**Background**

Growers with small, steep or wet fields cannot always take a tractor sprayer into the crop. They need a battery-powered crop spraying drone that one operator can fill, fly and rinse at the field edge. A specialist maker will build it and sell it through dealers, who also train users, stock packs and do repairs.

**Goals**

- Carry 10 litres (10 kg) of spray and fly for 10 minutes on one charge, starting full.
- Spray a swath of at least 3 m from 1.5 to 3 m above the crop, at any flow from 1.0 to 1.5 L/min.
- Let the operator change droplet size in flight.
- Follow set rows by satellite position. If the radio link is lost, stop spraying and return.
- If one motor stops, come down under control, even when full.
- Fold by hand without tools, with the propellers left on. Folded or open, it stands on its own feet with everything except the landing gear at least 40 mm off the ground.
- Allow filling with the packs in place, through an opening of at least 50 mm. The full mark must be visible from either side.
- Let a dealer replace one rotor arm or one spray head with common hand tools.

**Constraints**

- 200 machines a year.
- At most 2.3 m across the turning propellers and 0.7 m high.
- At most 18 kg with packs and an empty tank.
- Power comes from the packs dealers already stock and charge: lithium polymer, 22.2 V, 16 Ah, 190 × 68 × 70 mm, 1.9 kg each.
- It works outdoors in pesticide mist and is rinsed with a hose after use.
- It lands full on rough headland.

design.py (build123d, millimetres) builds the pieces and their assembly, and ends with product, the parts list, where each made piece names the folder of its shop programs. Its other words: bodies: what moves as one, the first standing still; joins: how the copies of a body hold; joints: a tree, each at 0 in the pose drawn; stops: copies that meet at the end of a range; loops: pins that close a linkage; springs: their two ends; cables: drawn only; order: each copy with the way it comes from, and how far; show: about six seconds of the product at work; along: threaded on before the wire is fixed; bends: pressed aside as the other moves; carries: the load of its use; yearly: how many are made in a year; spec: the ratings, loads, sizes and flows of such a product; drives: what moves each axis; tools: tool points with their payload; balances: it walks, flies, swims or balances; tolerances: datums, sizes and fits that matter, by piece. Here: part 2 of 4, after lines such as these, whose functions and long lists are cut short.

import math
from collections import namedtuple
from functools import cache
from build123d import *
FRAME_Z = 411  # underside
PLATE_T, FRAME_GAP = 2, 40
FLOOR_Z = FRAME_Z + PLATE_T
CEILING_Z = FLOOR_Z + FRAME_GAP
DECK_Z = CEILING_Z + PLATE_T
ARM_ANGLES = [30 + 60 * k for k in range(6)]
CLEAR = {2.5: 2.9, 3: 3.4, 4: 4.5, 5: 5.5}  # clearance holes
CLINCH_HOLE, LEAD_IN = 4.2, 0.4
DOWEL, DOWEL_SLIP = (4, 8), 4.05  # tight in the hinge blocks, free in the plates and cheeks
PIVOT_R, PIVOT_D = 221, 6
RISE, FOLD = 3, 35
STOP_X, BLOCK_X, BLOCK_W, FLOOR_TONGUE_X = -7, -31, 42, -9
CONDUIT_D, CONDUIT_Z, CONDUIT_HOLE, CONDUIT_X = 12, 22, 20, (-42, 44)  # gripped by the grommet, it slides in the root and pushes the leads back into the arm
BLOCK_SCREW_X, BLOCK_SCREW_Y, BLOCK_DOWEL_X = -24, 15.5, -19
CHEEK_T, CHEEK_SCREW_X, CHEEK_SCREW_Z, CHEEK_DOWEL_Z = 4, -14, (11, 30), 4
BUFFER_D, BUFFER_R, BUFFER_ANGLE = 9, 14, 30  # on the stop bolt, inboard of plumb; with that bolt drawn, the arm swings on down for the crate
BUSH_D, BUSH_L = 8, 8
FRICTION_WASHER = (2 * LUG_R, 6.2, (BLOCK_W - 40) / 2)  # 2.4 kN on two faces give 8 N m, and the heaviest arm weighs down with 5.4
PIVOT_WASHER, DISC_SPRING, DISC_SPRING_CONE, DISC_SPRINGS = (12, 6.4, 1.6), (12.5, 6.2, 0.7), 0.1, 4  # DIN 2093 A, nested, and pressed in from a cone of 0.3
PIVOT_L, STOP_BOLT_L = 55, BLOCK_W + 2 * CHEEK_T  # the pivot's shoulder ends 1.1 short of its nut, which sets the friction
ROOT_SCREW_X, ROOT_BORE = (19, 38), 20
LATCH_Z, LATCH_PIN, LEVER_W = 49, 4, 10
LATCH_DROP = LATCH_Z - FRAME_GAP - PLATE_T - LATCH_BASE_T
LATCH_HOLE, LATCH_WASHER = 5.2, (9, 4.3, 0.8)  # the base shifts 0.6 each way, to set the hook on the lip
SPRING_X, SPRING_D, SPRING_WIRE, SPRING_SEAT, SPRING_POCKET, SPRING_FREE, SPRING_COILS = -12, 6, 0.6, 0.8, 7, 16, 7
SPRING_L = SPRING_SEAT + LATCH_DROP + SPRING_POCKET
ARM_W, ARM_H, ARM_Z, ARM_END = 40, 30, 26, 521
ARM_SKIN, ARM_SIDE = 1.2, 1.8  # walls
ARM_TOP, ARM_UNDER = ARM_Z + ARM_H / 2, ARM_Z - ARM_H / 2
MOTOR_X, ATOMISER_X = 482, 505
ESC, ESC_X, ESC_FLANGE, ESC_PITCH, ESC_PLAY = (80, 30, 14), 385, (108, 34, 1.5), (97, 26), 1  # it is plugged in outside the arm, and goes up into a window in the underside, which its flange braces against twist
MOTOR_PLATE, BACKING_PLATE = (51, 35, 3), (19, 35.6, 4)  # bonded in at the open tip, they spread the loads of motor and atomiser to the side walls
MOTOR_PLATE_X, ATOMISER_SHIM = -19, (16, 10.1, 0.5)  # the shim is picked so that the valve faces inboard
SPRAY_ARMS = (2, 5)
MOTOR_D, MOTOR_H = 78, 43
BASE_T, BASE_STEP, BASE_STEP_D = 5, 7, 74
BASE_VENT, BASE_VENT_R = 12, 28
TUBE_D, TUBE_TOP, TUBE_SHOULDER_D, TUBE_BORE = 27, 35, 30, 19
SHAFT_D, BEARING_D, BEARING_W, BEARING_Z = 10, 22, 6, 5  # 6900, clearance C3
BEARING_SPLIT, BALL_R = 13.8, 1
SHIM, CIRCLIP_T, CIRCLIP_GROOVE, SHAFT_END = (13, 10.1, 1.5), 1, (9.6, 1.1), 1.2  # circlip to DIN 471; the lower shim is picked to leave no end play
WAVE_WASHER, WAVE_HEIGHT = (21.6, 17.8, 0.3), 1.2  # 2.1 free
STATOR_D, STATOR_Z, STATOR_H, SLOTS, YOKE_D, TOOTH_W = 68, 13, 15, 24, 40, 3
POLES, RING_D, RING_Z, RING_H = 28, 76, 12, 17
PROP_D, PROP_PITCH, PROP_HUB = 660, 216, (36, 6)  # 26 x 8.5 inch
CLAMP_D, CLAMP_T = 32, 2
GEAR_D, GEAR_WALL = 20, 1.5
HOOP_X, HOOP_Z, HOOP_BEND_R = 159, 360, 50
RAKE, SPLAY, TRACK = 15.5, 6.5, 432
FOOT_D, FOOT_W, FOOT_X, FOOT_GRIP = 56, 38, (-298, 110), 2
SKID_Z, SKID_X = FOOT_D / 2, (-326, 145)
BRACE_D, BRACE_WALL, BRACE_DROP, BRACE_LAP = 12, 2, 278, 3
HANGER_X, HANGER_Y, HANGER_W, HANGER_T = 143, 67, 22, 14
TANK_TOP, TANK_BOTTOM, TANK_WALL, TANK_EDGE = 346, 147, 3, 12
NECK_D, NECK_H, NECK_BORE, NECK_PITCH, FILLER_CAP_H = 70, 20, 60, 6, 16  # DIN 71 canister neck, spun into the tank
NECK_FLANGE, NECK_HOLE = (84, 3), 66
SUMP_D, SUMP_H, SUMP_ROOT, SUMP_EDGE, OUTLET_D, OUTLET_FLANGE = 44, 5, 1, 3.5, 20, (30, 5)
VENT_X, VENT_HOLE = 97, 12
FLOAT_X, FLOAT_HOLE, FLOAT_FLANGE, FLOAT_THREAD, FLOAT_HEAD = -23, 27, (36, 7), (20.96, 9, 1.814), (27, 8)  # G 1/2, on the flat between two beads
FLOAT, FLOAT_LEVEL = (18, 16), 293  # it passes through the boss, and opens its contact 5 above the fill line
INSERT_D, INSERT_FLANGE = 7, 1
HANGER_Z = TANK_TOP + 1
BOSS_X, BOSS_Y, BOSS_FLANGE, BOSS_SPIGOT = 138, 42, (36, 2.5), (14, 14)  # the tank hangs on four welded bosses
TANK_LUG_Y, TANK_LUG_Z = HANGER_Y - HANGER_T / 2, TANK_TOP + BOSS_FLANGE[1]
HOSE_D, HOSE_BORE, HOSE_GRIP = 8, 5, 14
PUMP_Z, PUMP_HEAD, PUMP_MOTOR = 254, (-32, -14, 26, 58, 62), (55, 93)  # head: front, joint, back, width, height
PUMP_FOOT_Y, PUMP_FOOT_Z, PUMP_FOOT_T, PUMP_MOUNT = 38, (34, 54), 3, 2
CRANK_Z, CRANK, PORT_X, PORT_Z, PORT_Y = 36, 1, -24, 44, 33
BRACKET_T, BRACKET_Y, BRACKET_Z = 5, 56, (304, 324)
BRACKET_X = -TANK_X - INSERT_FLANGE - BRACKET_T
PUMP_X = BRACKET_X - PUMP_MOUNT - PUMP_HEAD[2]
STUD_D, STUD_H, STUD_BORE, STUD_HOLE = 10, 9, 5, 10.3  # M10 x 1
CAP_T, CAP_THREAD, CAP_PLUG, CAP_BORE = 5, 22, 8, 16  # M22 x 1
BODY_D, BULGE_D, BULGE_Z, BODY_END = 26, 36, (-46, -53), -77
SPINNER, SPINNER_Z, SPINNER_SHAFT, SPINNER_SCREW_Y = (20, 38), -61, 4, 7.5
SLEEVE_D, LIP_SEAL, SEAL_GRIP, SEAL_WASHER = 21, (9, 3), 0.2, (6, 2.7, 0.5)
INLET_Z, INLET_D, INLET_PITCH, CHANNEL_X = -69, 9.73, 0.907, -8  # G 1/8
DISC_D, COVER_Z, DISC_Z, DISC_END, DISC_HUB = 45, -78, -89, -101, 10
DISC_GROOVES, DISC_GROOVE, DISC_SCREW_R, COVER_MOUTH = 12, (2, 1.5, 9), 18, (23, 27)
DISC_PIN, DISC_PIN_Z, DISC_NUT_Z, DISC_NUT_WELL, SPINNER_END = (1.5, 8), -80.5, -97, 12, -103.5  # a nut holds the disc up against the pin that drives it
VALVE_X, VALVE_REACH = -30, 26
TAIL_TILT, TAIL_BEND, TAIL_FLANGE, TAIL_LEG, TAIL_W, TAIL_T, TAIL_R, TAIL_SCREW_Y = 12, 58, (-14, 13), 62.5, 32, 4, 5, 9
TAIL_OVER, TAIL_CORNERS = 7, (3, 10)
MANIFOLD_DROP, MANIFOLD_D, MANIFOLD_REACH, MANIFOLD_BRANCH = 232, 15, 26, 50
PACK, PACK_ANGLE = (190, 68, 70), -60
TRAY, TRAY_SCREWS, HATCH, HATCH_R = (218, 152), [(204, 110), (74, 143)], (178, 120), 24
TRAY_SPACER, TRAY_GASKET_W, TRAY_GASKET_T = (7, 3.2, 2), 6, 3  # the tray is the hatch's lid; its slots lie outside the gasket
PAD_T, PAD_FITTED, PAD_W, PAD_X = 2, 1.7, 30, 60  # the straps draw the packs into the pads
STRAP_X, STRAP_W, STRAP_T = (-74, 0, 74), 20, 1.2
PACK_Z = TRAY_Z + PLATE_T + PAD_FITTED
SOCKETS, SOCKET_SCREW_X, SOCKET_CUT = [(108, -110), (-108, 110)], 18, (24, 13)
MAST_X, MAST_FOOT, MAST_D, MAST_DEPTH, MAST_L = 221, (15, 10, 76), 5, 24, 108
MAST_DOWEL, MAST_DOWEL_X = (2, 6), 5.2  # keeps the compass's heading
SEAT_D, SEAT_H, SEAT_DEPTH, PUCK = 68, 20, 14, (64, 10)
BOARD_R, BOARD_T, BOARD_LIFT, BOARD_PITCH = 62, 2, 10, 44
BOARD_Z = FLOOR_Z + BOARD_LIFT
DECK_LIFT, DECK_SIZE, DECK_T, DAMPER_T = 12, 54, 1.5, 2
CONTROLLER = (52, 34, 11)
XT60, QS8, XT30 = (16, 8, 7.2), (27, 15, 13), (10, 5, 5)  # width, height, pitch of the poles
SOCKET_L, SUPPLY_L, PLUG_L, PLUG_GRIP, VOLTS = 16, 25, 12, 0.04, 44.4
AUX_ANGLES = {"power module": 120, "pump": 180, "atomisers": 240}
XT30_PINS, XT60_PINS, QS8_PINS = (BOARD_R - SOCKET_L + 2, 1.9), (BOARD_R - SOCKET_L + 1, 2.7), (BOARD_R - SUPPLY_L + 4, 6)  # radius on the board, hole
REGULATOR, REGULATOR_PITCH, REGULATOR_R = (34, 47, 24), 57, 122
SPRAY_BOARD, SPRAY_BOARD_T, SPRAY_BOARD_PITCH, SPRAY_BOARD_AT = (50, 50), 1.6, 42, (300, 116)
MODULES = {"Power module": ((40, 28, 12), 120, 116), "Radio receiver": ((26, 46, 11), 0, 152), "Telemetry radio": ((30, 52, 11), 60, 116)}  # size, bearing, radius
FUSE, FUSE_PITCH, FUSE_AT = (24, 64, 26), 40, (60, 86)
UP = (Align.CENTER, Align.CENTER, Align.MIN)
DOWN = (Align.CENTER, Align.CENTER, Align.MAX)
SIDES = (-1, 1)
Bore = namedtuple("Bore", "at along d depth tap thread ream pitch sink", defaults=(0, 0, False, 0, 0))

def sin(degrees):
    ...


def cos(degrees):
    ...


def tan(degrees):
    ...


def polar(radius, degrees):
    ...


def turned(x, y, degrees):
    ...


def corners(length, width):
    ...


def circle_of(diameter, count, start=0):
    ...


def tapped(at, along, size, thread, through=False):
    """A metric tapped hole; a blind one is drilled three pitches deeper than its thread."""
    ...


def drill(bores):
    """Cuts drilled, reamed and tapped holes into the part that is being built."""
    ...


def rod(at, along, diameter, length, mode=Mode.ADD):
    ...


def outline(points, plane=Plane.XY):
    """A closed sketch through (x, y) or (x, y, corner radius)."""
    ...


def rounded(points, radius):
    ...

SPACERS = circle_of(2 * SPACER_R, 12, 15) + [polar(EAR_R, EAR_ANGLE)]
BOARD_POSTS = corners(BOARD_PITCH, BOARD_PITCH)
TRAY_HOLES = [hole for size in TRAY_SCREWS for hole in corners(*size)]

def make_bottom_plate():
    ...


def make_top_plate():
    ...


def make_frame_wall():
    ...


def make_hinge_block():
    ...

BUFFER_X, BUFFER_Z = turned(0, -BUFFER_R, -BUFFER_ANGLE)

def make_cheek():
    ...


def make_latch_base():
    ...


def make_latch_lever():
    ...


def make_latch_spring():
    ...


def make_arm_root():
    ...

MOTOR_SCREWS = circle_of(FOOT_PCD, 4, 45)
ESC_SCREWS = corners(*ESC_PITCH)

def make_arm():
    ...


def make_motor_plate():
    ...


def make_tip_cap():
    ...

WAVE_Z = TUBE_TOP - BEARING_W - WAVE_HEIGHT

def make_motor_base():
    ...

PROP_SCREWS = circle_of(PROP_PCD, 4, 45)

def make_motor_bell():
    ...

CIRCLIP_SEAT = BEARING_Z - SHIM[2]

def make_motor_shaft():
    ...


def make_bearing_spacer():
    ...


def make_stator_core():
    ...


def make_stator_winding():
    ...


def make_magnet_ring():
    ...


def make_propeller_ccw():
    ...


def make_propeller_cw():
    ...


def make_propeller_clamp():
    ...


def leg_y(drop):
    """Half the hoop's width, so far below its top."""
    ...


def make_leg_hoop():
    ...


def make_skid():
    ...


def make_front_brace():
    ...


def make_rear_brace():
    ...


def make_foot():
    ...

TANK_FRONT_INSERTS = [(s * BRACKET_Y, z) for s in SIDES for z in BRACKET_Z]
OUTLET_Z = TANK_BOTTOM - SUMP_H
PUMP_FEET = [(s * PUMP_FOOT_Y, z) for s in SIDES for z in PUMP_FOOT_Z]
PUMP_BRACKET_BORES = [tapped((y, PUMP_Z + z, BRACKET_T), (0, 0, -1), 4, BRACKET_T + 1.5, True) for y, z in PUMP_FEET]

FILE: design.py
def make_pump_bracket():
    """X across the craft, Y up."""
    wide, low, high = BRACKET_Y + 10, PUMP_Z + PUMP_FOOT_Z[0] - 8, BRACKET_Z[1] + 10
    with BuildPart() as bracket:
        extrude(outline(rounded([(-wide, high), (-wide, low + 16), (16 - wide, low), (wide - 16, low), (wide, low + 16), (wide, high)], 6)), BRACKET_T, (0, 0, 1))
        with BuildSketch():
            with Locations((0, (low + high) / 2)):
                RectangleRounded(2 * PUMP_FOOT_Y - 20, high - low - 20, 6)
        extrude(amount=BRACKET_T, mode=Mode.SUBTRACT)
        with Locations(*TANK_FRONT_INSERTS):
            Hole(CLEAR[5] / 2)
        drill(PUMP_BRACKET_BORES)
    return bracket.part


# ---------------------------------------------------------------- atomisers

RELIEF_W, RELIEF_DEPTH = 2, 0.8  # behind a thread of 1 mm pitch
CAP_END = -CAP_T - CAP_PLUG
CAP_STUD = [(STUD_D / 2 - 0.7, STUD_H), (STUD_D / 2, STUD_H - 0.7), (STUD_D / 2, 0), (BODY_D / 2 - 0.4, 0), (BODY_D / 2, -0.4)]
CAP_SPIGOT = [(CAP_THREAD / 2 - 0.7, CAP_END), (CAP_THREAD / 2, CAP_END + 0.7), (CAP_THREAD / 2, -CAP_T), (BODY_D / 2, -CAP_T)]
CAP_INSIDE = [(CAP_BORE / 2, CAP_END), (CAP_BORE / 2, -CAP_T), (STUD_BORE / 2, -CAP_T)]
CAP_RELIEFS = [(STUD_D / 2, 0, 1.5), (CAP_THREAD / 2, -CAP_T - RELIEF_W, RELIEF_W)]  # radius, lower edge, width


def make_atomiser_cap():
    with BuildPart() as cap:
        revolve(outline(CAP_STUD + CAP_SPIGOT[::-1] + CAP_INSIDE + [(STUD_BORE / 2, STUD_H)], Plane.XZ))
        for radius, z, width in CAP_RELIEFS:
            revolve(outline([(radius - RELIEF_DEPTH, z), (radius, z), (radius, z + width), (radius - RELIEF_DEPTH, z + width)], Plane.XZ), mode=Mode.SUBTRACT)
    return cap.part


BODY_THREAD_END = CAP_END - 2
BODY_OUTSIDE = [(BODY_D / 2, -CAP_T), (BODY_D / 2, BULGE_Z[0]), (BULGE_D / 2, BULGE_Z[1]), (BULGE_D / 2, BODY_END + 2), (BULGE_D / 2 - 2, BODY_END)]
BODY_POCKET = [(SLEEVE_D / 2, BODY_THREAD_END), (SLEEVE_D / 2, SPINNER_Z), (LIP_SEAL[0] / 2, SPINNER_Z), (LIP_SEAL[0] / 2, SPINNER_Z - LIP_SEAL[1]), (SPINNER_SHAFT / 2 + 0.5, SPINNER_Z - LIP_SEAL[1])]
SPINNER_SEAT, SPINNER_COUNTERBORE = SPINNER_Z - 6, 6.5
BODY_BORES = [Bore((0, s * SPINNER_SCREW_Y, BODY_END), (0, 0, 1), CLEAR[2.5], SPINNER_Z - BODY_END + 1) for s in SIDES]
BODY_BORES += [Bore((CHANNEL_X, 0, BODY_END), (0, 0, 1), 3, INLET_Z - BODY_END), Bore((-BULGE_D / 2, 0, INLET_Z), (1, 0, 0), 8.8, 10, INLET_D, 8, pitch=INLET_PITCH)]


def make_atomiser_body():
    with BuildPart() as body:
        revolve(outline(BODY_OUTSIDE + [(SPINNER_SHAFT / 2 + 0.5, BODY_END)] + BODY_POCKET[::-1] + [(CAP_THREAD / 2, BODY_THREAD_END), (CAP_THREAD / 2, -CAP_T)], Plane.XZ))
        for side in SIDES:
            rod((0, side * SPINNER_SCREW_Y, BODY_END), (0, 0, 1), SPINNER_COUNTERBORE, SPINNER_SEAT - BODY_END, Mode.SUBTRACT)
        drill(BODY_BORES)
    return body.part


DISC_HUB_TOP, DISC_BORE, DISC_SCREW_SEAT, DISC_COUNTERBORE = COVER_Z - 1, SPINNER_SHAFT + 0.05, DISC_Z - 6, 5
DISC_SLOT_Z = DISC_PIN_Z - DISC_PIN[0] / 2
DISC_TOP = [(DISC_HUB / 2 - 1, DISC_HUB_TOP), (DISC_HUB / 2, DISC_HUB_TOP - 1), (DISC_HUB / 2, DISC_Z), (DISC_D / 2 - 1, DISC_Z), (DISC_D / 2, DISC_Z - 1)]
DISC_UNDER = [(DISC_D / 2 - 8, DISC_END), (DISC_D / 2 - 3, DISC_END + 2), (DISC_D / 2, DISC_END + 6)]
DISC_SCREWS = circle_of(2 * DISC_SCREW_R, 3, 180 / DISC_GROOVES)
DISC_BORES = [Bore((x, y, DISC_Z), (0, 0, -1), CLEAR[2.5], DISC_Z - DISC_END) for x, y in DISC_SCREWS]


def make_atomiser_disc():
    wide, deep, start = DISC_GROOVE
    with BuildPart() as disc:
        revolve(outline([(DISC_BORE / 2, DISC_HUB_TOP), *DISC_TOP, *DISC_UNDER[::-1], (DISC_BORE / 2, DISC_END)], Plane.XZ))
        with BuildSketch(Plane.XY.offset(DISC_Z)):
            with PolarLocations(start + DISC_D / 4, DISC_GROOVES):
                SlotCenterToCenter(DISC_D / 2, wide)
        extrude(amount=-deep, mode=Mode.SUBTRACT)
        with Locations((0, 0, DISC_SLOT_Z)):
            Box(DISC_HUB + 2, DISC_PIN[0], DISC_HUB_TOP - DISC_SLOT_Z, align=UP, mode=Mode.SUBTRACT)
        rod((0, 0, DISC_END), (0, 0, 1), DISC_NUT_WELL, DISC_NUT_Z - DISC_END, Mode.SUBTRACT)
        for x, y in DISC_SCREWS:
            rod((x, y, DISC_SCREW_SEAT), (0, 0, -1), DISC_COUNTERBORE, 8, Mode.SUBTRACT)
        drill(DISC_BORES)
    return disc.part


COVER_OUTSIDE = [(DISC_D / 2 - 1, DISC_Z), (DISC_D / 2, DISC_Z + 1), (DISC_D / 2, COVER_Z - 2), (DISC_D / 2 - 2, COVER_Z)]
COVER_INSIDE = [(COVER_MOUTH[1] / 2, DISC_Z), (COVER_MOUTH[0] / 2, COVER_Z - 2), (COVER_MOUTH[0] / 2, COVER_Z)]  # widens downward, so the liquid runs to the grooves
COVER_BORES = [tapped((x, y, DISC_Z), (0, 0, 1), 2.5, 7) for x, y in DISC_SCREWS]


def make_disc_cover():
    with BuildPart() as cover:
        revolve(outline(COVER_OUTSIDE + COVER_INSIDE[::-1], Plane.XZ))
        drill(COVER_BORES)
    return cover.part


TAIL_KNEE = Pos(TAIL_FLANGE[0], 0, -TAIL_R) * Rot(0, -TAIL_BEND, 0) * Pos(0, 0, TAIL_R)  # where the bracket's leg begins


def make_tail_bracket():
    with BuildPart() as bracket:
        with Locations((TAIL_FLANGE[0], 0, 0)):
            Box(TAIL_FLANGE[1] - TAIL_FLANGE[0], TAIL_W, TAIL_T, align=(Align.MIN, Align.CENTER, Align.MIN))
        fillet(bracket.edges().filter_by(Axis.Z).group_by(Axis.X)[-1], TAIL_CORNERS[1])
        revolve(bracket.faces().sort_by(Axis.X)[0], Axis((TAIL_FLANGE[0], 0, -TAIL_R), (0, -1, 0)), TAIL_BEND)
        with BuildSketch(Plane(TAIL_KNEE)) as leg:
            Rectangle(TAIL_LEG + TAIL_OVER, TAIL_W, align=(Align.MAX, Align.CENTER))
            fillet(leg.vertices().group_by(Axis.X)[0], TAIL_CORNERS[0])
            with Locations(*[(-TAIL_LEG, s * TAIL_SCREW_Y) for s in SIDES]):
                Circle(CLEAR[3] / 2, mode=Mode.SUBTRACT)
        extrude(amount=TAIL_T)
        Hole(STUD_HOLE / 2, 2 * TAIL_T)
    return bracket.part


# ---------------------------------------------------------------- packs, mast and boards

STRAP_Y = PACK[1] + STRAP_T / 2 + 0.3


def make_battery_tray():
    with BuildPart() as tray:
        with BuildSketch():
            RectangleRounded(*TRAY, 14)
            with Locations(*[(x, s * STRAP_Y) for x in STRAP_X for s in SIDES]):
                SlotOverall(STRAP_W + 1.5, 3, mode=Mode.SUBTRACT)
            with Locations(*TRAY_HOLES):
                Circle(CLEAR[3] / 2, mode=Mode.SUBTRACT)
        extrude(amount=PLATE_T)
    return tray.part


def make_tray_gasket():
    with BuildPart() as gasket:
        with BuildSketch():
            RectangleRounded(HATCH[0] + 2 * TRAY_GASKET_W, HATCH[1] + 2 * TRAY_GASKET_W, HATCH_R + TRAY_GASKET_W)
            RectangleRounded(*HATCH, HATCH_R, mode=Mode.SUBTRACT)
        extrude(amount=TRAY_GASKET_T)
    return gasket.part


def make_battery_pad():
    with BuildPart() as pad:
        with BuildSketch():
            RectangleRounded(PAD_W, 2 * PACK[1] - 4, 3)
        extrude(amount=PAD_T)
    return pad.part


MAST_FOOT_OUTSIDE = [(MAST_FOOT[1] / 2 - 0.5, MAST_FOOT[2]), (MAST_FOOT[1] / 2, MAST_FOOT[2] - 0.5), (MAST_FOOT[1] / 2, 24), (MAST_FOOT[0] / 2, 10), (MAST_FOOT[0] / 2, 0)]
MAST_FOOT_BORES = [Bore((0, 0, MAST_FOOT[2]), (0, 0, -1), MAST_D + 0.1, MAST_DEPTH), tapped((0, 0, 0), (0, 0, 1), 5, 8)]
MAST_DOWEL_BORES = [Bore((MAST_DOWEL_X, 0, 0), (0, 0, 1), MAST_DOWEL[0], MAST_DOWEL[1] - 1, ream=True)]


def make_mast_foot():
    with BuildPart() as foot:
        revolve(outline([(0, MAST_FOOT[2]), *MAST_FOOT_OUTSIDE, (0, 0)], Plane.XZ))
        drill(MAST_FOOT_BORES + MAST_DOWEL_BORES)
    return foot.part


def make_mast():
    with BuildPart() as mast:
        Cylinder(MAST_D / 2, MAST_L, align=UP)
    return mast.part


SEAT_OUTSIDE = [(4.5, 0), (6.5, 9), (20, 11), (SEAT_D / 2, SEAT_H - 3), (SEAT_D / 2, SEAT_H - 1), (SEAT_D / 2 - 1, SEAT_H)]
SEAT_INSIDE = [(5, SEAT_H), (5, 10.5, 1), (19.5, 12.6), (PUCK[0] / 2 - 2, 17.1), (PUCK[0] / 2 - 2, SEAT_H)]  # a light shell keeps the mast's sway, near 75 Hz, above the rotors' 46 to 59 turns a second


def make_antenna_seat():
    with BuildPart() as seat:
        revolve(outline([(0, 0), *SEAT_OUTSIDE, *SEAT_INSIDE[::-1], (0, SEAT_H)], Plane.XZ))
        rod((0, 0, 0), (0, 0, 1), MAST_D + 0.2, SEAT_DEPTH, Mode.SUBTRACT)
    return seat.part


def make_power_board():
    with BuildPart() as board:
        with BuildSketch():
            RegularPolygon(BOARD_R, 12, major_radius=False, rotation=15)
            with Locations(*BOARD_POSTS):
                Circle(1.6, mode=Mode.SUBTRACT)
            for angles, (radius, hole), (_, _, pitch) in ((AUX_ANGLES.values(), XT30_PINS, XT30), (ARM_ANGLES, XT60_PINS, XT60), ([0], QS8_PINS, QS8)):
                with Locations(*[turned(radius, s * pitch / 2, a) for a in angles for s in SIDES]):
                    Circle(hole / 2, mode=Mode.SUBTRACT)
        extrude(amount=BOARD_T)
    return board.part


def make_spray_board():
    with BuildPart() as board:
        with BuildSketch():
            Rectangle(*SPRAY_BOARD)
            with Locations(*corners(SPRAY_BOARD_PITCH, SPRAY_BOARD_PITCH)):
                Circle(1.6, mode=Mode.SUBTRACT)
        extrude(amount=SPRAY_BOARD_T)
    return board.part


def make_controller_deck():
    with BuildPart() as deck:
        with BuildSketch():
            RectangleRounded(DECK_SIZE, DECK_SIZE, 5)
            with Locations(*BOARD_POSTS):
                Circle(CLEAR[3] / 2, mode=Mode.SUBTRACT)
        extrude(amount=DECK_T)
    return deck.part


def make_damping_pad():
    with BuildPart() as pad:
        with BuildSketch():
            RectangleRounded(CONTROLLER[0] - 6, CONTROLLER[1] - 4, 3)
        extrude(amount=DAMPER_T)
    return pad.part


# ---------------------------------------------------------------- bought parts

SCREW_HEADS = {"ISO4762": {2.5: (4.5, 2.5, 2), 3: (5.5, 3, 2.5), 4: (7, 4, 3), 5: (8.5, 5, 4)}, "ISO7380": {3: (5.7, 1.65, 2), 4: (7.6, 2.2, 2.5), 5: (9.5, 2.75, 3)}}  # across, high, key


def hexagon(across, z, high, mode=Mode.ADD):
    with BuildSketch(Plane.XY.offset(z)) as sketch:
        RegularPolygon(across / 2, 6, major_radius=False)
    extrude(sketch.sketch, high, mode=mode)


@cache
def screw(standard, size, length):
    across, high, key = SCREW_HEADS[standard][size]
    with BuildPart() as part:
        Cylinder(across / 2, high, align=UP)
        fillet(part.edges().sort_by(Axis.Z)[-1], high * (0.8 if standard == "ISO7380" else 0.1))
        Cylinder(size / 2, length, align=DOWN)
        hexagon(key, high, -0.55 * high, Mode.SUBTRACT)
    return part.part


@cache
def ring(outside, bore, high):
    with BuildPart() as part:
        Cylinder(outside / 2, high, align=UP)
        Hole(bore / 2)
    return part.part


@cache
def nut(size, across, high, collar=0):
    with BuildPart() as part:
        hexagon(across, 0, high)
        if collar:
            Cylinder(0.46 * across, high + collar, align=UP)
        Hole(size / 2)
    return part.part


def make_clinch_nut():
    with BuildPart() as part:
        Cylinder(3.15, 1.5, align=UP)
        Cylinder(CLINCH_HOLE / 2, 0.9, align=DOWN)
        Hole(1.5)
    return part.part


def make_deck_standoff():
    with BuildPart() as part:
        hexagon(5.5, 0, DECK_LIFT)
        Cylinder(1.5, 6, align=DOWN)
        rod((0, 0, DECK_LIFT), (0, 0, -1), 3, 8, Mode.SUBTRACT)
    return part.part


@cache
def dowel(diameter, length):
    with BuildPart() as pin:
        Cylinder(diameter / 2, length, align=UP)
        chamfer(pin.edges().filter_by(GeomType.CIRCLE), diameter / 10)
    return pin.part


def make_circlip():
    inner, lug, lug_w, back, gap, eye = CIRCLIP_GROOVE[0] / 2, 3.3, 3, 1.8, 2.4, 1.5
    across = (gap + lug_w) / 2
    with BuildPart() as clip:
        with BuildSketch() as flat:
            with Locations((0, 0.2 * back)):
                Circle(inner + 0.8 * back)
            with Locations(*[(s * across, -0.6 * inner) for s in SIDES]):
                Rectangle(lug_w, inner + lug, align=(Align.CENTER, Align.MAX))
            Circle(inner + lug, mode=Mode.INTERSECT)
            Circle(inner, mode=Mode.SUBTRACT)
            Rectangle(gap, inner + 2 * lug, align=(Align.CENTER, Align.MAX), mode=Mode.SUBTRACT)
            fillet(flat.vertices(), 0.15 * back)
            with Locations(*[(s * across, -math.sqrt((inner + lug - eye) ** 2 - across**2)) for s in SIDES]):
                Circle(eye / 2, mode=Mode.SUBTRACT)
        extrude(amount=CIRCLIP_T)
    return clip.part


def make_bearing_inner_ring():
    """The row of balls is drawn as a bead on this ring"""
    with BuildPart() as part:
        add(ring(BEARING_SPLIT, SHAFT_D, BEARING_W))
        with Locations((0, 0, BEARING_W / 2)):
            Torus(BEARING_SPLIT / 2, BALL_R)
    return part.part


def make_bearing_outer_ring():
    with BuildPart() as part:
        add(ring(BEARING_D, BEARING_SPLIT + 0.1, BEARING_W))
        with Locations((0, 0, BEARING_W / 2)):
            Torus(BEARING_SPLIT / 2, BALL_R + 0.05, mode=Mode.SUBTRACT)
    return part.part


def make_wave_washer():
    (outside, bore, thick), turns = WAVE_WASHER, range(0, 360, 10)
    wave = (WAVE_HEIGHT - thick) / 2
    with BuildPart() as washer:
        rims = [Edge.make_spline([(*polar(d / 2, a), wave + wave * cos(3 * a)) for a in turns], periodic=True) for d in (bore, outside)]
        extrude(Face.make_surface_from_curves(*rims), amount=thick, dir=(0, 0, 1))
    return washer.part


def shoulder_screw(length):
    with BuildPart() as bolt:
        Cylinder(5, 4.5, align=UP)
        chamfer(bolt.edges().sort_by(Axis.Z)[-1], 0.6)
        Cylinder(PIVOT_D / 2 - 0.02, length, align=DOWN)
        Cylinder(2.5, length + 9.5, align=DOWN)
        hexagon(3, 4.5, -2.4, Mode.SUBTRACT)
    return bolt.part


def make_pivot_bush():
    with BuildPart() as bush:
        Cylinder(BUSH_D / 2, BUSH_L, align=DOWN)
        chamfer(bush.edges().sort_by(Axis.Z)[0], 0.4)
        Hole(PIVOT_D / 2)
    return bush.part


def make_disc_spring():
    outside, bore, thick = DISC_SPRING
    with BuildPart() as spring:
        revolve(outline([(bore / 2, DISC_SPRING_CONE), (outside / 2, 0), (outside / 2, thick), (bore / 2, thick + DISC_SPRING_CONE)], Plane.XZ))
    return spring.part


def grommet(hole, bore):
    with BuildPart() as part:
        Cylinder(hole / 2 + 2, 2, align=UP)
        fillet(part.edges().sort_by(Axis.Z)[-1], 1)
        with Locations((0, 0, -PLATE_T)):
            Cone(hole / 2 - 0.5, hole / 2 + 0.8, 3, align=DOWN)
        Cylinder(hole / 2, PLATE_T, align=DOWN)
        Hole(bore / 2)
    return part.part


@cache
def case(length, width, high, corner=3):
    """A cased or potted electronic unit."""
    with BuildPart() as part:
        with BuildSketch():
            RectangleRounded(length, width, corner)
        extrude(amount=high)
        chamfer(part.faces().sort_by(Axis.Z)[-1].edges(), 0.8)
    return part.part


def make_speed_controller():
    with BuildPart() as part:
        add(case(*ESC))
        with BuildSketch():
            RectangleRounded(*ESC_FLANGE[:2], 4)
            with Locations(*ESC_SCREWS):
                Circle(CLEAR[3] / 2, mode=Mode.SUBTRACT)
        extrude(amount=-ESC_FLANGE[2])
    return part.part


def make_fuse_holder():
    with BuildPart() as part:
        add(case(*FUSE))
        for side in SIDES:
            rod((0, side * FUSE_PITCH / 2, 0), (0, 0, 1), 3, 8, Mode.SUBTRACT)
    return part.part


def make_regulator():
    with BuildPart() as part:
        add(case(*REGULATOR))
        with BuildSketch():
            SlotCenterToCenter(REGULATOR_PITCH, 10, rotation=90)
        extrude(amount=2)
        with Locations(*[(0, s * REGULATOR_PITCH / 2) for s in SIDES]):
            Hole(CLEAR[3] / 2)
    return part.part


def keyed(wide, high, minus=1):
    """The outline of a plug, with the two corners on its minus side cut against reversal."""
    edge, cut = minus * wide / 2, minus * (wide / 2 - high / 4)
    return [(-edge, -high / 2), (cut, -high / 2), (edge, -high / 4), (edge, high / 4), (cut, high / 2), (-edge, high / 2)][::minus]


@cache
def socket(wide, high, pitch, length=SOCKET_L, minus=1):
    """Lies on the board, with its mouth at the origin facing +X."""
    mouth = Plane.YZ.shift_origin((0, 0, high / 2))
    with BuildPart() as part:
        extrude(outline(keyed(wide, high, minus), mouth), length, (-1, 0, 0))
        extrude(outline(keyed(wide - 1.6, high - 1.6, minus), mouth), 7, (-1, 0, 0), mode=Mode.SUBTRACT)
    return part.part


@cache
def plug(wide, high, pitch, minus=1):
    mouth = Plane.YZ.shift_origin((0, 0, high / 2))
    with BuildPart() as part:
        extrude(outline(keyed(wide, high, minus), mouth), PLUG_L, (1, 0, 0))
        extrude(outline(keyed(wide - 1.6 + PLUG_GRIP, high - 1.6 + PLUG_GRIP, minus), mouth), 7, (-1, 0, 0))
    return part.part


PANEL_SOCKET_H, PACK_PLUG_H = 20, 27


def make_pack_socket():
    wide, high, _ = QS8
    with BuildPart() as part:
        with BuildSketch():
            SlotCenterToCenter(2 * SOCKET_SCREW_X, high)
        extrude(amount=2.5)
        extrude(outline(keyed(wide, high)), PANEL_SOCKET_H)
        extrude(outline(keyed(wide - 3, high - 3), Plane.XY.offset(PANEL_SOCKET_H)), -11, mode=Mode.SUBTRACT)
        with BuildSketch():
            RectangleRounded(*SOCKET_CUT, 1.5)
        extrude(amount=-5)
        with Locations(*[(s * SOCKET_SCREW_X, 0) for s in SIDES]):
            Hole(CLEAR[3] / 2)
    return part.part


def make_pack_plug():
    wide, high, _ = QS8
    with BuildPart() as part:
        extrude(outline(keyed(wide - 3 + PLUG_GRIP, high - 3 + PLUG_GRIP)), -11)
        loft([outline(keyed(wide - less, high), Plane.XY.offset(z)) for less, z in ((0, 0), (0, 14), (5, PACK_PLUG_H))], ruled=True)
    return part.part


def make_pack():
    with BuildPart() as pack:
        Box(*PACK, align=UP)
        fillet(pack.edges(), 5)
    return pack.part


def make_strap():
    """Each end goes down through a slot, round the tray's edge, and is closed on itself."""
    top, low, side, edge, t = -PAD_FITTED, -PAD_FITTED - PLATE_T, PACK[1], TRAY[1] / 2, STRAP_T
    half = [(0, PACK[2] + t), (side + t, PACK[2] + t, 5 + t), (side + t, 16), (side + 2 * t, 16), (side + 2 * t, 8), (edge + t, top + 0.5), (edge + t, low - t, t), (side, low - t, t), (side, PACK[2], 5), (0, PACK[2])]
    with BuildPart() as strap:
        with BuildSketch(Plane.YZ):
            add(outline(half))
            add(outline([(side + t, 7.5), (edge, top), (edge, low), (side + t, low)]), mode=Mode.SUBTRACT)
            mirror(about=Plane.YZ)
        extrude(amount=STRAP_W / 2, both=True)
    return strap.part


def make_buckle():
    with BuildPart() as buckle:
        with BuildSketch():
            RectangleRounded(STRAP_W + 6, 14, 3)
            RectangleRounded(STRAP_W - 1, 7, 1, mode=Mode.SUBTRACT)
        extrude(amount=3)
    return buckle.part


def make_antenna():
    with BuildPart() as puck:
        with BuildSketch(Plane.XZ):
            with BuildLine():
                Polyline((0, PUCK[1]), (0, 0), (PUCK[0] / 2, 0), (PUCK[0] / 2, 3))
                TangentArc((0, PUCK[1]), (PUCK[0] / 2, 3), tangent=(1, 0))
            make_face()
        revolve()
    return puck.part


def make_skid_plug():
    with BuildPart() as part:
        Cylinder(GEAR_D / 2, 3, align=UP)
        fillet(part.edges().sort_by(Axis.Z)[-1], 2)
        Cylinder(GEAR_D / 2 - GEAR_WALL - 0.5, 12, align=DOWN)
        with Locations(*[(0, 0, -z) for z in (3, 6, 9)]):
            Cylinder(GEAR_D / 2 - GEAR_WALL + 0.3, 1)  # ribs, which give
        rod((0, 0, 0), (0, 0, -1), GEAR_D - 8, 12, Mode.SUBTRACT)
    return part.part


def make_tank_insert():
    """A closed rivet nut, without the fold that setting it raises behind the wall"""
    with BuildPart() as insert:
        Cylinder(6.5, INSERT_FLANGE, align=UP)
        Cylinder(INSERT_D / 2, 18, align=DOWN)
        chamfer(insert.edges().sort_by(Axis.Z)[0], 0.5)
        rod((0, 0, INSERT_FLANGE), (0, 0, -1), 5, 17, Mode.SUBTRACT)
    return insert.part


def make_tank_boss():
    with BuildPart() as boss:
        Cylinder(BOSS_FLANGE[0] / 2, BOSS_FLANGE[1], align=UP)
        Cylinder(BOSS_SPIGOT[0] / 2 - 0.15, BOSS_SPIGOT[1], align=DOWN)
        chamfer(boss.edges().sort_by(Axis.Z)[0], 1)
        rod((0, 0, BOSS_FLANGE[1]), (0, 0, -1), 5, BOSS_SPIGOT[1], Mode.SUBTRACT)
    return boss.part


def make_filler_neck():
    with BuildPart() as neck:
        Cylinder(NECK_D / 2, NECK_H, align=UP)
        Cylinder(NECK_FLANGE[0] / 2, NECK_FLANGE[1], align=UP)
        Cylinder(NECK_HOLE / 2 - 0.15, TANK_WALL, align=DOWN)
        Hole(NECK_BORE / 2)
    return neck.part


def make_filler_cap():
    with BuildPart() as cap:
        with Locations((0, 0, 3)):
            Cylinder(NECK_D / 2 + 3, FILLER_CAP_H + 3, align=DOWN)
        fillet(cap.edges().sort_by(Axis.Z)[-1], 2)
        with PolarLocations(NECK_D / 2 + 3.6, 20):
            Cylinder(1.6, FILLER_CAP_H, align=DOWN, mode=Mode.SUBTRACT)
        Cylinder(NECK_D / 2, FILLER_CAP_H, align=DOWN, mode=Mode.SUBTRACT)
    return cap.part


def make_breather():
    with BuildPart() as breather:
        revolve(outline([(2, -8), (VENT_HOLE / 2 - 0.5, -8), (VENT_HOLE / 2 + 0.6, -TANK_WALL), (VENT_HOLE / 2, -TANK_WALL), (VENT_HOLE / 2, 0), (10, 0), (10, 4), (8, 4), (8, 12), (11.5, 12), (11.5, 36, 5), (0, 36), (0, 10), (2, 10)], Plane.XZ))
        rod((0, -9, 8), (0, 1, 0), 3, 18, Mode.SUBTRACT)
    return breather.part


def make_float_boss():
    with BuildPart() as boss:
        Cylinder(FLOAT_FLANGE[0] / 2, FLOAT_FLANGE[1], align=UP)
        Cylinder(FLOAT_HOLE / 2 - 0.15, TANK_WALL, align=DOWN)
        Hole(FLOAT_THREAD[0] / 2)
    return boss.part


def make_float_switch():
    """Drawn as one with its float, at the level where the contact opens"""
    level = FLOAT_LEVEL - TANK_TOP - FLOAT_FLANGE[1]
    with BuildPart() as switch:
        hexagon(FLOAT_HEAD[0], 0, FLOAT_HEAD[1])
        Cylinder(FLOAT_THREAD[0] / 2, FLOAT_THREAD[1], align=DOWN)
        Cylinder(4, 13 - level, align=DOWN)
        rod((0, 0, level + 0.4 * FLOAT[1]), (0, 0, -1), *FLOAT)
    return switch.part


def hose_port(at, along, reach, passage=HOSE_BORE):
    """Cuts the bore and the passage of a push-in port."""
    rod(at, along, passage, reach, Mode.SUBTRACT)
    rod(Vector(at) + Vector(along) * (reach - HOSE_GRIP), along, HOSE_D, HOSE_GRIP, Mode.SUBTRACT)


GASKET_T, GASKET_GAP, ELBOW_STUD, ELBOW_DROP, ELBOW_REACH, G14 = 2, 1.6, 9, 19, 24, 13.16  # G 1/4


def make_outlet_boss():
    with BuildPart() as boss:
        Cylinder(OUTLET_FLANGE[0] / 2, OUTLET_FLANGE[1], align=DOWN)
        chamfer(boss.edges().sort_by(Axis.Z)[0], 2)
        Cylinder(OUTLET_D / 2 - 0.15, TANK_WALL, align=UP)
        Hole(G14 / 2)
    return boss.part


def make_outlet_elbow():
    """Its finger strainer comes out of the tank with it. The windows are drawn without their mesh"""
    with BuildPart() as elbow:
        Cylinder(G14 / 2, ELBOW_STUD, align=UP)
        hexagon(18, 0, -5)
        Cylinder(7.5, ELBOW_DROP, align=DOWN)
        with Locations((0, 0, -ELBOW_DROP)):
            Sphere(7.4)
        rod((0, 0, -ELBOW_DROP), (-1, 0, 0), 14.4, ELBOW_REACH)
        rod((0, 0, -ELBOW_DROP - 3), (0, 0, 1), 6, ELBOW_DROP + 12, Mode.SUBTRACT)
        hose_port((0, 0, -ELBOW_DROP), (-1, 0, 0), ELBOW_REACH)
        rod((0, 0, ELBOW_STUD), (0, 0, 1), 10.5, 36)
        rod((0, 0, ELBOW_STUD), (0, 0, 1), 8, 34, Mode.SUBTRACT)
        with Locations(*[(0, 0, ELBOW_STUD + z) for z in (1.5, 18)]):
            with PolarLocations(4.5, 4):
                Box(4, 4.5, 15, align=UP, mode=Mode.SUBTRACT)
    return elbow.part


MANIFOLD_PORTS = {"near": ((0, 0, 0), (0, 0, 1)), "tail": ((0, 0, 0), (0, 0, -1)), "far": ((0, 0, -3), (0, 1, 0)), "inlet": ((0, 0, 6), (-cos(MANIFOLD_BRANCH), 0, -sin(MANIFOLD_BRANCH)))}
MANIFOLD_INLET = 34


def make_manifold():
    with BuildPart() as manifold:
        for name, (at, along) in MANIFOLD_PORTS.items():
            rod(at, along, MANIFOLD_D if name in ("near", "tail") else MANIFOLD_D - 1, MANIFOLD_INLET if name == "inlet" else MANIFOLD_REACH)
        for name, (at, along) in MANIFOLD_PORTS.items():
            hose_port(at, along, MANIFOLD_INLET if name == "inlet" else MANIFOLD_REACH, HOSE_BORE + (name in ("near", "tail")))
    return manifold.part

@cache
def cable_tie(first, second, apart):
    """Drawn tight round two diameters; the second lies along +X."""
    with BuildPart() as tie:
        for grow, mode in ((1.1, Mode.ADD), (0, Mode.SUBTRACT)):
            lean = math.degrees(math.asin((first - second) / 2 / apart))
            with BuildSketch():
                Circle(first / 2 + grow)
                with Locations((apart, 0)):
                    Circle(second / 2 + grow)
                Polygon(*[(x + (d / 2 + grow) * sin(lean), s * (d / 2 + grow) * cos(lean)) for x, d, s in ((0, first, -1), (apart, second, -1), (apart, second, 1), (0, first, 1))], align=None)
            extrude(amount=1.8, both=True, mode=mode)
        with Locations((-first / 2 - 2.3, 0, 0)):
            Box(4, 5, 5)
    return tie.part


CLIP_DROP = 6.5


def make_hose_clip():
    with BuildPart() as clip:
        Box(18, 18, 1.5, align=DOWN)
        rod((-4, 0, -CLIP_DROP), (1, 0, 0), HOSE_D + 3.4, 8)
        rod((-4, 0, -CLIP_DROP), (1, 0, 0), HOSE_D + 0.4, 8, Mode.SUBTRACT)
        with Locations((0, 0, -CLIP_DROP)):
            Box(8, 5.5, 8, align=DOWN, mode=Mode.SUBTRACT)
    return clip.part


def make_drip_valve():
    """About its stud, which points to +X; the hose comes from +Z."""
    with BuildPart() as valve:
        rod((-BULGE_D / 2 - 0.5, 0, 0), (1, 0, 0), INLET_D, 7)
        rod((-BULGE_D / 2 - 0.5, 0, 0), (-1, 0, 0), 16, 20)
        rod((VALVE_X - 8, 0, 0), (-1, 0, 0), 21, 10)
        fillet(valve.faces().sort_by(Axis.X)[0].edges(), 3)
        rod((VALVE_X, 0, 0), (0, 0, 1), 14, VALVE_REACH)
        rod((VALVE_X - 4, 0, 0), (1, 0, 0), 5.5, 24, Mode.SUBTRACT)
        hose_port((VALVE_X, 0, 0), (0, 0, 1), VALVE_REACH)
    return valve.part


def make_atomiser_motor():
    with BuildPart() as motor:
        Cylinder(SPINNER[0] / 2, SPINNER[1], align=UP)
        chamfer(motor.edges().filter_by(GeomType.CIRCLE), 0.5)
        Cylinder(SPINNER_SHAFT / 2 + 0.03, SPINNER[1] - 4, align=UP, mode=Mode.SUBTRACT)
        for side in SIDES:
            rod((0, side * SPINNER_SCREW_Y, 0), (0, 0, 1), 2.5, 5, Mode.SUBTRACT)
    return motor.part


def make_atomiser_shaft():
    with BuildPart() as shaft:
        rod((0, 0, SPINNER[1] - 4.1), (0, 0, -1), SPINNER_SHAFT, SPINNER[1] - 4.1 + SPINNER_Z - SPINNER_END)
        chamfer(shaft.edges().sort_by(Axis.Z)[0], 0.4)
        rod((-SPINNER_SHAFT, 0, DISC_PIN_Z - SPINNER_Z), (1, 0, 0), DISC_PIN[0], 2 * SPINNER_SHAFT, Mode.SUBTRACT)
    return shaft.part


PUMP_SCREWS = [(y, PUMP_HEAD[4] / 2 + z) for y, z in corners(46, 50)]
DIAPHRAGM, CHAMBER_D, PISTON_D, ROLLER, PUMP_VALVE_Y = (42, 1.5), 32, 18, (16, 8, 5), 7


def make_pump_motor():
    across, long = PUMP_MOTOR
    with BuildPart() as motor:
        Cylinder(across / 2, long - 4, align=DOWN)
        fillet(motor.edges().sort_by(Axis.Z)[0], 5)
        Cylinder(10, long, align=DOWN)
        rod((0, 0, 0), (0, 0, -1), across + 2, 7)
        rod((0, 0, -9), (0, 0, -1), 40, long - 22, Mode.SUBTRACT)
        Cylinder(3.03, long - 3, align=DOWN, mode=Mode.SUBTRACT)
    return motor.part


def make_pump_rotor():
    with BuildPart() as rotor:
        rod((0, 0, CRANK_Z - ROLLER[2] / 2), (0, 0, -1), 6, CRANK_Z + PUMP_MOTOR[1] - 6)
        rod((0, 0, -9.1), (0, 0, -1), 12, PUMP_MOTOR[1] - 22.2)
        rod((0, 0, -66), (0, 0, -1), 18, 12)  # commutator
        rod((0, 0, -18), (0, 0, -1), 39, 44)  # armature
        with Locations((0, 0, -18)):
            with PolarLocations(17, 12):
                Box(8, 2, 44, align=DOWN, mode=Mode.SUBTRACT)
        rod((0, CRANK, CRANK_Z - ROLLER[2] / 2), (0, 0, 1), ROLLER[1], ROLLER[2])  # eccentric
    return rotor.part


def make_pump_yoke():
    with BuildPart() as yoke:
        with BuildSketch(Plane.XY.offset(CRANK_Z)):
            RectangleRounded(ROLLER[0] + 6, ROLLER[0] + 10, 3)
        extrude(amount=ROLLER[2] / 2, both=True)
        rod((PUMP_HEAD[1], 0, CRANK_Z), (1, 0, 0), PISTON_D, 3.5)
        rod((ROLLER[0] / 2, 0, CRANK_Z), (1, 0, 0), 4.9, 15)  # guide stem
        with BuildSketch(Plane.XY.offset(CRANK_Z)):
            SlotCenterToCenter(2 * CRANK + 1, ROLLER[0] + 0.06, rotation=90)
        extrude(amount=ROLLER[2], both=True, mode=Mode.SUBTRACT)
    return yoke.part


def make_pump_housing():
    front, joint, back, wide, high = PUMP_HEAD
    with BuildPart() as housing:
        with Locations((joint, 0, 0)):
            Box(back - joint, wide, high, align=(Align.MIN, Align.CENTER, Align.MIN))
        fillet(housing.edges().filter_by(Axis.X), 4)
        with BuildSketch(Plane.YZ.offset(back)):
            with Locations((0, sum(PUMP_FOOT_Z) / 2)):
                RectangleRounded(2 * PUMP_FOOT_Y + 14, PUMP_FOOT_Z[1] - PUMP_FOOT_Z[0] + 14, 6)
            with Locations(*PUMP_FEET):
                Circle(3.5, mode=Mode.SUBTRACT)
        extrude(amount=-PUMP_FOOT_T)
        rod((joint, 0, CRANK_Z), (1, 0, 0), CHAMBER_D, 27, Mode.SUBTRACT)
        rod((joint, 0, CRANK_Z), (1, 0, 0), 5, back - joint - 1.5, Mode.SUBTRACT)
        Cylinder(3.1, CRANK_Z, align=UP, mode=Mode.SUBTRACT)
        for y, z in PUMP_SCREWS:
            rod((joint, y, z), (1, 0, 0), 3, 10, Mode.SUBTRACT)
    return housing.part


def make_pump_head():
    front, joint, back, wide, high = PUMP_HEAD
    with BuildPart() as head:
        with Locations((front, 0, 0)):
            Box(joint - front, wide, high, align=(Align.MIN, Align.CENTER, Align.MIN))
        fillet(head.edges().filter_by(Axis.X), 4)
        chamfer(head.faces().sort_by(Axis.X)[0].edges(), 1.5)
        rod((PORT_X, -PORT_Y, PORT_Z), (0, 1, 0), 14, 2 * PORT_Y)
        rod((joint, 0, CRANK_Z), (-1, 0, 0), DIAPHRAGM[0], 0.8 * DIAPHRAGM[1], Mode.SUBTRACT)  # squeezes the rim
        rod((joint, 0, CRANK_Z), (-1, 0, 0), CHAMBER_D, DIAPHRAGM[1] + 2, Mode.SUBTRACT)
        for side in SIDES:
            rod((joint, side * PUMP_VALVE_Y, PORT_Z), (-1, 0, 0), 8, joint - PORT_X + 3, Mode.SUBTRACT)
            hose_port((PORT_X, side * PUMP_VALVE_Y, PORT_Z), (0, side, 0), PORT_Y - PUMP_VALVE_Y)
        for y, z in PUMP_SCREWS:
            rod((front, y, z), (1, 0, 0), CLEAR[3], joint - front, Mode.SUBTRACT)
    return head.part


def make_pump_diaphragm():
    with BuildPart() as diaphragm:
        Cylinder(DIAPHRAGM[0] / 2, DIAPHRAGM[1], align=UP)
    return diaphragm.part


def make_pump_valve():
    """A duckbill that opens toward +Z."""
    with BuildPart() as valve:
        revolve(outline([(3, -1.8), (4, -1.8), (4, -0.8), (2, 1.8), (1.2, 1.8)], Plane.XZ))
    return valve.part


def make_pump_mount():
    """Drawn as one with the steel sleeve that its screw clamps"""
    with BuildPart() as mount:
        Cylinder(5.5, PUMP_MOUNT, align=UP)
        Cylinder(3.5, PUMP_MOUNT + PUMP_FOOT_T, align=UP)
        rod((0, 0, PUMP_MOUNT + PUMP_FOOT_T), (0, 0, 1), 9, PUMP_MOUNT)
        chamfer(mount.edges().sort_by(Axis.Z)[-1], 0.6)
        Hole(2.1)
    return mount.part


def bends(points, largest=1000):
    """Rounds each corner of a run as widely as its neighbours allow: where each arc begins and ends, and the way it heads there."""
    points = [Vector(p) for p in points]
    legs = [b - a for a, b in zip(points, points[1:])]
    turns = [0, *(tan(a.get_angle(b) / 2) for a, b in zip(legs, legs[1:])), 0]
    radii = [(leg.length - 1) / max(a + b, 1e-6) for leg, a, b in zip(legs, turns, turns[1:])]
    arcs = []
    for k in range(1, len(legs)):
        reach, before, after = turns[k] * min(radii[k - 1], radii[k], largest), legs[k - 1].normalized(), legs[k].normalized()
        arcs.append((points[k] - before * reach, before, points[k] + after * reach, after))
    return arcs


def hose(start, through, end):
    """From inside one port to inside another; start and end are each a mouth, the way out of it and the distance to the first corner."""
    (a, out, lead), (b, back, tail) = start, end
    with BuildPart() as part:
        with BuildLine() as path:
            last = a - out * HOSE_GRIP
            for begin, heading, finish, _ in bends([a, a + out * lead, *through, b + back * tail, b]):
                Line(last, begin)
                TangentArc(begin, finish, tangent=heading)
                last = finish
            Line(last, b - back * HOSE_GRIP)
        with BuildSketch(Plane(a - out * HOSE_GRIP, z_dir=out)):
            Circle(HOSE_D / 2)
            Circle(HOSE_BORE / 2, mode=Mode.SUBTRACT)
        sweep(path=path.wire())
    return part.part


# ---------------------------------------------------------------- places

SIX = range(1, 7)
FLIP, ON_EDGE = Rot(180, 0, 0), Rot(90, 0, 0)
HINGE = {k: Rot(0, 0, a) * Pos(PIVOT_R, 0, FLOOR_Z) for k, a in zip(SIX, ARM_ANGLES)}
LATCH = {k: HINGE[k] * Pos(BLOCK_SCREW_X, 0, LATCH_Z) for k in SIX}
ARM = {k: HINGE[k] * Rot(0, -RISE, 0) for k in SIX}
MOTOR = {k: ARM[k] * Pos(MOTOR_X, 0, ARM_TOP) for k in SIX}
ROTOR = {k: MOTOR[k] * Rot(0, 0, -a) for k, a in zip(SIX, ARM_ANGLES)}
HOOP = [Pos(s * HOOP_X, 0, HOOP_Z) * Rot(0, RAKE, 0) for s in SIDES]
BRACE = [hoop * Pos(0, 0, -BRACE_DROP) for hoop in HOOP]
LEG = {s: HOOP[1] * Pos(0, s * leg_y(0), 0) * Rot(s * SPLAY, 0, 0) for s in SIDES}  # the rear legs, down -Z
HANGER = [Pos(x, y, HANGER_Z) * Rot(0, 0, 0 if x > 0 else 180) * ON_EDGE for x, y in corners(2 * HANGER_X, 2 * HANGER_Y)]
TAIL_AXLE = TAIL_KNEE * Pos(-TAIL_LEG, 0, TAIL_T + BRACE_D / 2)  # the rear brace, as the bracket sees it
TAIL = Pos(BRACE[1].position) * Rot(0, -TAIL_TILT, 0) * Pos(-TAIL_AXLE.position)
ATOMISER = {n: ARM[k] * Pos(ATOMISER_X, 0, ARM_UNDER - ATOMISER_SHIM[2]) for n, k in enumerate(SPRAY_ARMS, 1)} | {3: TAIL * Rot(0, 0, 90)}
VALVE = {n: ATOMISER[n] * Pos(0, 0, INLET_Z) * Rot(-90 if n == 3 else 0, 0, 0) for n in ATOMISER}
MANIFOLD_ANGLE, MANIFOLD_APART = 150, (GEAR_D + MANIFOLD_D) / 2
MANIFOLD = LEG[-1] * Pos(*polar(MANIFOLD_APART, MANIFOLD_ANGLE), -MANIFOLD_DROP)
PUMP = Pos(PUMP_X, 0, PUMP_Z)
ELBOW = Pos(0, 0, OUTLET_Z - OUTLET_FLANGE[1] - GASKET_GAP)
PACKS = Pos(0, 0, PACK_Z) * Rot(0, 0, PACK_ANGLE)
PACK_SOCKET = [Pos(x, y, DECK_Z) * Rot(0, 0, 180 * n) for n, (x, y) in enumerate(SOCKETS)]
TANK_LUGS = [Pos(x, y, TANK_LUG_Z) * Rot(0, 0, 0 if y < 0 else 180) for x, y in corners(2 * BOSS_X, 2 * TANK_LUG_Y)]
SPRAY_SWITCH = Rot(0, 0, SPRAY_BOARD_AT[0]) * Pos(SPRAY_BOARD_AT[1], 0, BOARD_Z)
REGULATORS = {n: Rot(0, 0, AUX_ANGLES[n]) * Pos(REGULATOR_R, 0, FLOOR_Z) for n in ("pump", "atomisers")}
FUSE_HOLDER = Rot(0, 0, FUSE_AT[0]) * Pos(FUSE_AT[1], 0, FLOOR_Z)
MODULE = {n: Rot(0, 0, a) * Pos(r, 0, FLOOR_Z) for n, (size, a, r) in MODULES.items()}


def rim(angle):
    """The mouth of a socket on the power board."""
    return Rot(0, 0, angle) * Pos(BOARD_R, 0, BOARD_Z + BOARD_T)


def point(place, x=0, y=0, z=0):
    return (place * Pos(x, y, z)).position


def way(place, x, y, z):
    return (point(place, x, y, z) - place.position).normalized()


def mouth(place, at, along, reach):
    return point(place, *(Vector(at) + Vector(along) * reach)), way(place, *along)


def manifold_mouth(name):
    return mouth(MANIFOLD, *MANIFOLD_PORTS[name], MANIFOLD_INLET if name == "inlet" else MANIFOLD_REACH)


def valve_mouth(n):
    return mouth(VALVE[n], (VALVE_X, 0, 0), (0, 0, 1), VALVE_REACH)


def pump_mouth(side):
    return mouth(PUMP, (PORT_X, 0, PORT_Z), (0, side, 0), PORT_Y)


def make_suction_hose():
    return hose((*mouth(ELBOW, (0, 0, -ELBOW_DROP), (-1, 0, 0), ELBOW_REACH), 80), [(-186, -62, 170)], (*pump_mouth(-1), 44))


def make_pressure_hose():
    return hose((*pump_mouth(1), 42), [(-200, 56, 112), (-96, -50, 64)], (*manifold_mouth("inlet"), 46))


def make_tail_hose():
    return hose((*manifold_mouth("tail"), 46), [(108, -116, 52)], (*valve_mouth(3), 42))


# ---------------------------------------------------------------- assembly

def on(places, *spots):
    return [place * spot for place in (places.values() if isinstance(places, dict) else places) for spot in spots]


def at(points, z, turn=Location()):
    return [Pos(x, y, z) * turn for x, y in points]


def outward(x, y, z):
    """A part whose +Z points away from the arm's middle plane."""
    return Pos(x, y, z) * Rot(-math.copysign(90, y), 0, 0)


def copies(piece, places):
    return [place * piece for place in places]


if __name__ == "__main__":
    M3X8, M3X6, M4X10 = screw("ISO7380", 3, 8), screw("ISO7380", 3, 6), screw("ISO7380", 4, 10)
    BEARINGS = on(MOTOR, Pos(0, 0, BEARING_Z), Pos(0, 0, TUBE_TOP - BEARING_W))
    PUMP_BRACKET = Plane((BRACKET_X, 0, 0), x_dir=(0, 1, 0), z_dir=(1, 0, 0)).location
    FORWARD = Rot(0, -90, 0)
    CHEEK_Y = BLOCK_W / 2 + CHEEK_T
    SPRING_STACK = [-CHEEK_Y - PIVOT_WASHER[2] - n * DISC_SPRING[2] for n in range(DISC_SPRINGS + 1)]
    assembly = Compound(children=[
        Pos(0, 0, FRAME_Z) * make_bottom_plate(),  # Bottom plate-1
        Pos(0, 0, CEILING_Z) * make_top_plate(),  # Top plate-1
        *copies(make_frame_wall(), [Pos(0, 0, FLOOR_Z) * Rot(0, 0, a - 30) for a in ARM_ANGLES]),  # Frame wall
        *copies(ring(6, 3, FRAME_GAP), at(SPACERS, FLOOR_Z)),  # Plate spacer
        *copies(M3X8, at(SPACERS, FRAME_Z, FLIP) + at(SPACERS, DECK_Z)),  # Spacer screw
        *copies(make_hinge_block(), HINGE.values()),  # Hinge block
        *copies(M4X10, on(HINGE, *at([(BLOCK_SCREW_X, s * BLOCK_SCREW_Y) for s in SIDES], -PLATE_T, FLIP))),  # Block screw
        *copies(dowel(*DOWEL), on(HINGE, Pos(BLOCK_DOWEL_X, 0, -PLATE_T), Pos(BLOCK_DOWEL_X, 0, FRAME_GAP + PLATE_T) * FLIP, *[outward(CHEEK_SCREW_X, s * CHEEK_Y, CHEEK_DOWEL_Z) * FLIP for s in SIDES])),  # Dowel
        *copies(make_cheek(), on(HINGE, Pos(0, -BLOCK_W / 2, 0) * ON_EDGE, Pos(0, CHEEK_Y, 0) * ON_EDGE)),  # Cheek
        *copies(screw("ISO7380", 4, 12), on(HINGE, *[outward(CHEEK_SCREW_X, s * CHEEK_Y, z) for s in SIDES for z in CHEEK_SCREW_Z])),  # Cheek screw
        *copies(shoulder_screw(PIVOT_L), on(HINGE, outward(0, SPRING_STACK[-1] - DISC_SPRING_CONE, 0))),  # Pivot bolt
        *copies(make_disc_spring(), on(HINGE, *[outward(0, y, 0) for y in SPRING_STACK[:-1]])),  # Disc spring
        *copies(ring(*PIVOT_WASHER), on(HINGE, *[outward(0, s * CHEEK_Y, 0) for s in SIDES])),  # Pivot washer
        *copies(nut(5, 8, 4.7, 1.5), on(HINGE, outward(0, CHEEK_Y + PIVOT_WASHER[2], 0))),  # Pivot nut
        *copies(shoulder_screw(STOP_BOLT_L), on(HINGE, outward(BUFFER_X, -CHEEK_Y, BUFFER_Z))),  # Stop bolt
        *copies(ring(BUFFER_D, PIVOT_D, ARM_W), on(HINGE, Pos(BUFFER_X, ARM_W / 2, BUFFER_Z) * ON_EDGE)),  # Stop buffer
        *copies(nut(5, 8, 4.7, 1.5), on(HINGE, outward(BUFFER_X, CHEEK_Y, BUFFER_Z))),  # Stop nut
        *copies(grommet(CONDUIT_HOLE, CONDUIT_D), on(HINGE, Pos(BLOCK_X, 0, CONDUIT_Z) * FORWARD)),  # Hinge grommet
        *copies(make_latch_base(), LATCH.values()),  # Latch base
        *copies(ring(*LATCH_WASHER), on(LATCH, *at([(0, s * BLOCK_SCREW_Y) for s in SIDES], -LATCH_DROP))),  # Latch washer
        *copies(screw("ISO4762", 4, 10), on(LATCH, *at([(0, s * BLOCK_SCREW_Y) for s in SIDES], LATCH_WASHER[2] - LATCH_DROP))),  # Latch screw
        *copies(make_latch_lever(), on(LATCH, ON_EDGE)),  # Latch lever
        *copies(dowel(LATCH_PIN, 20), on(LATCH, Pos(0, 10, 0) * ON_EDGE)),  # Latch pin
        *copies(make_latch_spring(), on(LATCH, Pos(SPRING_X, 0, SPRING_POCKET - SPRING_L))),  # Latch spring
        *copies(make_arm_root(), ARM.values()),  # Arm root
        *copies(make_pivot_bush(), on(ARM, *[outward(0, s * ARM_W / 2, 0) for s in SIDES])),  # Pivot bush
        *copies(ring(*FRICTION_WASHER), on(ARM, *[outward(0, s * ARM_W / 2, 0) for s in SIDES])),  # Friction washer
        *copies(make_arm(), ARM.values()),  # Arm
        *copies(screw("ISO7380", 4, 8), on(ARM, *[outward(x, s * ARM_W / 2, ARM_Z) for x in ROOT_SCREW_X for s in SIDES])),  # Root screw
        *copies(make_speed_controller(), on(ARM, Pos(ESC_X, 0, ARM_UNDER))),  # Speed controller
        *copies(make_clinch_nut(), on(ARM, *at([(ESC_X + x, y) for x, y in ESC_SCREWS], ARM_UNDER + ARM_SKIN))),  # Controller nut
        *copies(M3X6, on(ARM, *at([(ESC_X + x, y) for x, y in ESC_SCREWS], ARM_UNDER - ESC_FLANGE[2], FLIP))),  # Controller screw
        *copies(make_motor_plate(), on(MOTOR, Pos(0, 0, -ARM_SKIN - MOTOR_PLATE[2]))),  # Motor plate
        *copies(screw("ISO4762", 4, 10), on(MOTOR, *at(MOTOR_SCREWS, -ARM_SKIN - MOTOR_PLATE[2], FLIP))),  # Motor screw
        *copies(make_tip_cap(), on(ARM, Plane((ARM_END, 0, ARM_Z), x_dir=(0, 1, 0), z_dir=(1, 0, 0)).location)),  # Tip cap
        *copies(make_motor_base(), MOTOR.values()),  # Motor base
        *copies(make_bearing_outer_ring(), BEARINGS),  # Bearing outer ring
        *copies(make_bearing_inner_ring(), BEARINGS),  # Bearing inner ring
        *copies(make_wave_washer(), on(MOTOR, Pos(0, 0, WAVE_Z))),  # Wave washer
        *copies(make_bearing_spacer(), on(ROTOR, Pos(0, 0, BEARING_Z + BEARING_W))),  # Bearing spacer
        *copies(ring(BASE_VENT - 0.1, BASE_VENT - 2, BASE_STEP + 3), on(MOTOR, Pos(-BASE_VENT_R, 0, -2.5))),  # Phase sleeve
        *copies(make_stator_core(), on(MOTOR, Pos(0, 0, STATOR_Z))),  # Stator core
        *copies(make_stator_winding(), on(MOTOR, Pos(0, 0, STATOR_Z))),  # Stator winding
        *copies(make_motor_bell(), ROTOR.values()),  # Motor bell
        *copies(make_magnet_ring(), on(ROTOR, Pos(0, 0, RING_Z))),  # Magnet ring
        *copies(make_motor_shaft(), ROTOR.values()),  # Motor shaft
        *copies(ring(*SHIM), on(ROTOR, Pos(0, 0, TUBE_TOP), Pos(0, 0, CIRCLIP_SEAT))),  # Shim ring
        *copies(make_circlip(), on(ROTOR, Pos(0, 0, CIRCLIP_SEAT - CIRCLIP_T))),  # Circlip
        *copies(make_propeller_ccw(), [ROTOR[k] * Pos(0, 0, MOTOR_H) for k in SIX[::2]]),  # Propeller CCW
        *copies(make_propeller_cw(), [ROTOR[k] * Pos(0, 0, MOTOR_H) for k in SIX[1::2]]),  # Propeller CW
        *copies(make_propeller_clamp(), on(ROTOR, Pos(0, 0, MOTOR_H + PROP_HUB[1]))),  # Propeller clamp
        *copies(screw("ISO7380", 3, 14), on(ROTOR, *at(PROP_SCREWS, MOTOR_H + PROP_HUB[1] + CLAMP_T))),  # Propeller screw
        *copies(make_leg_hoop(), HOOP),  # Leg hoop
        BRACE[0] * make_front_brace(),  # Front brace-1
        BRACE[1] * make_rear_brace(),  # Rear brace-1
        *copies(make_skid(), [Pos(0, s * TRACK / 2, SKID_Z) for s in SIDES]),  # Skid
        *copies(make_foot(), [Pos(x, s * TRACK / 2, SKID_Z) * FORWARD for x in FOOT_X for s in SIDES]),  # Foot
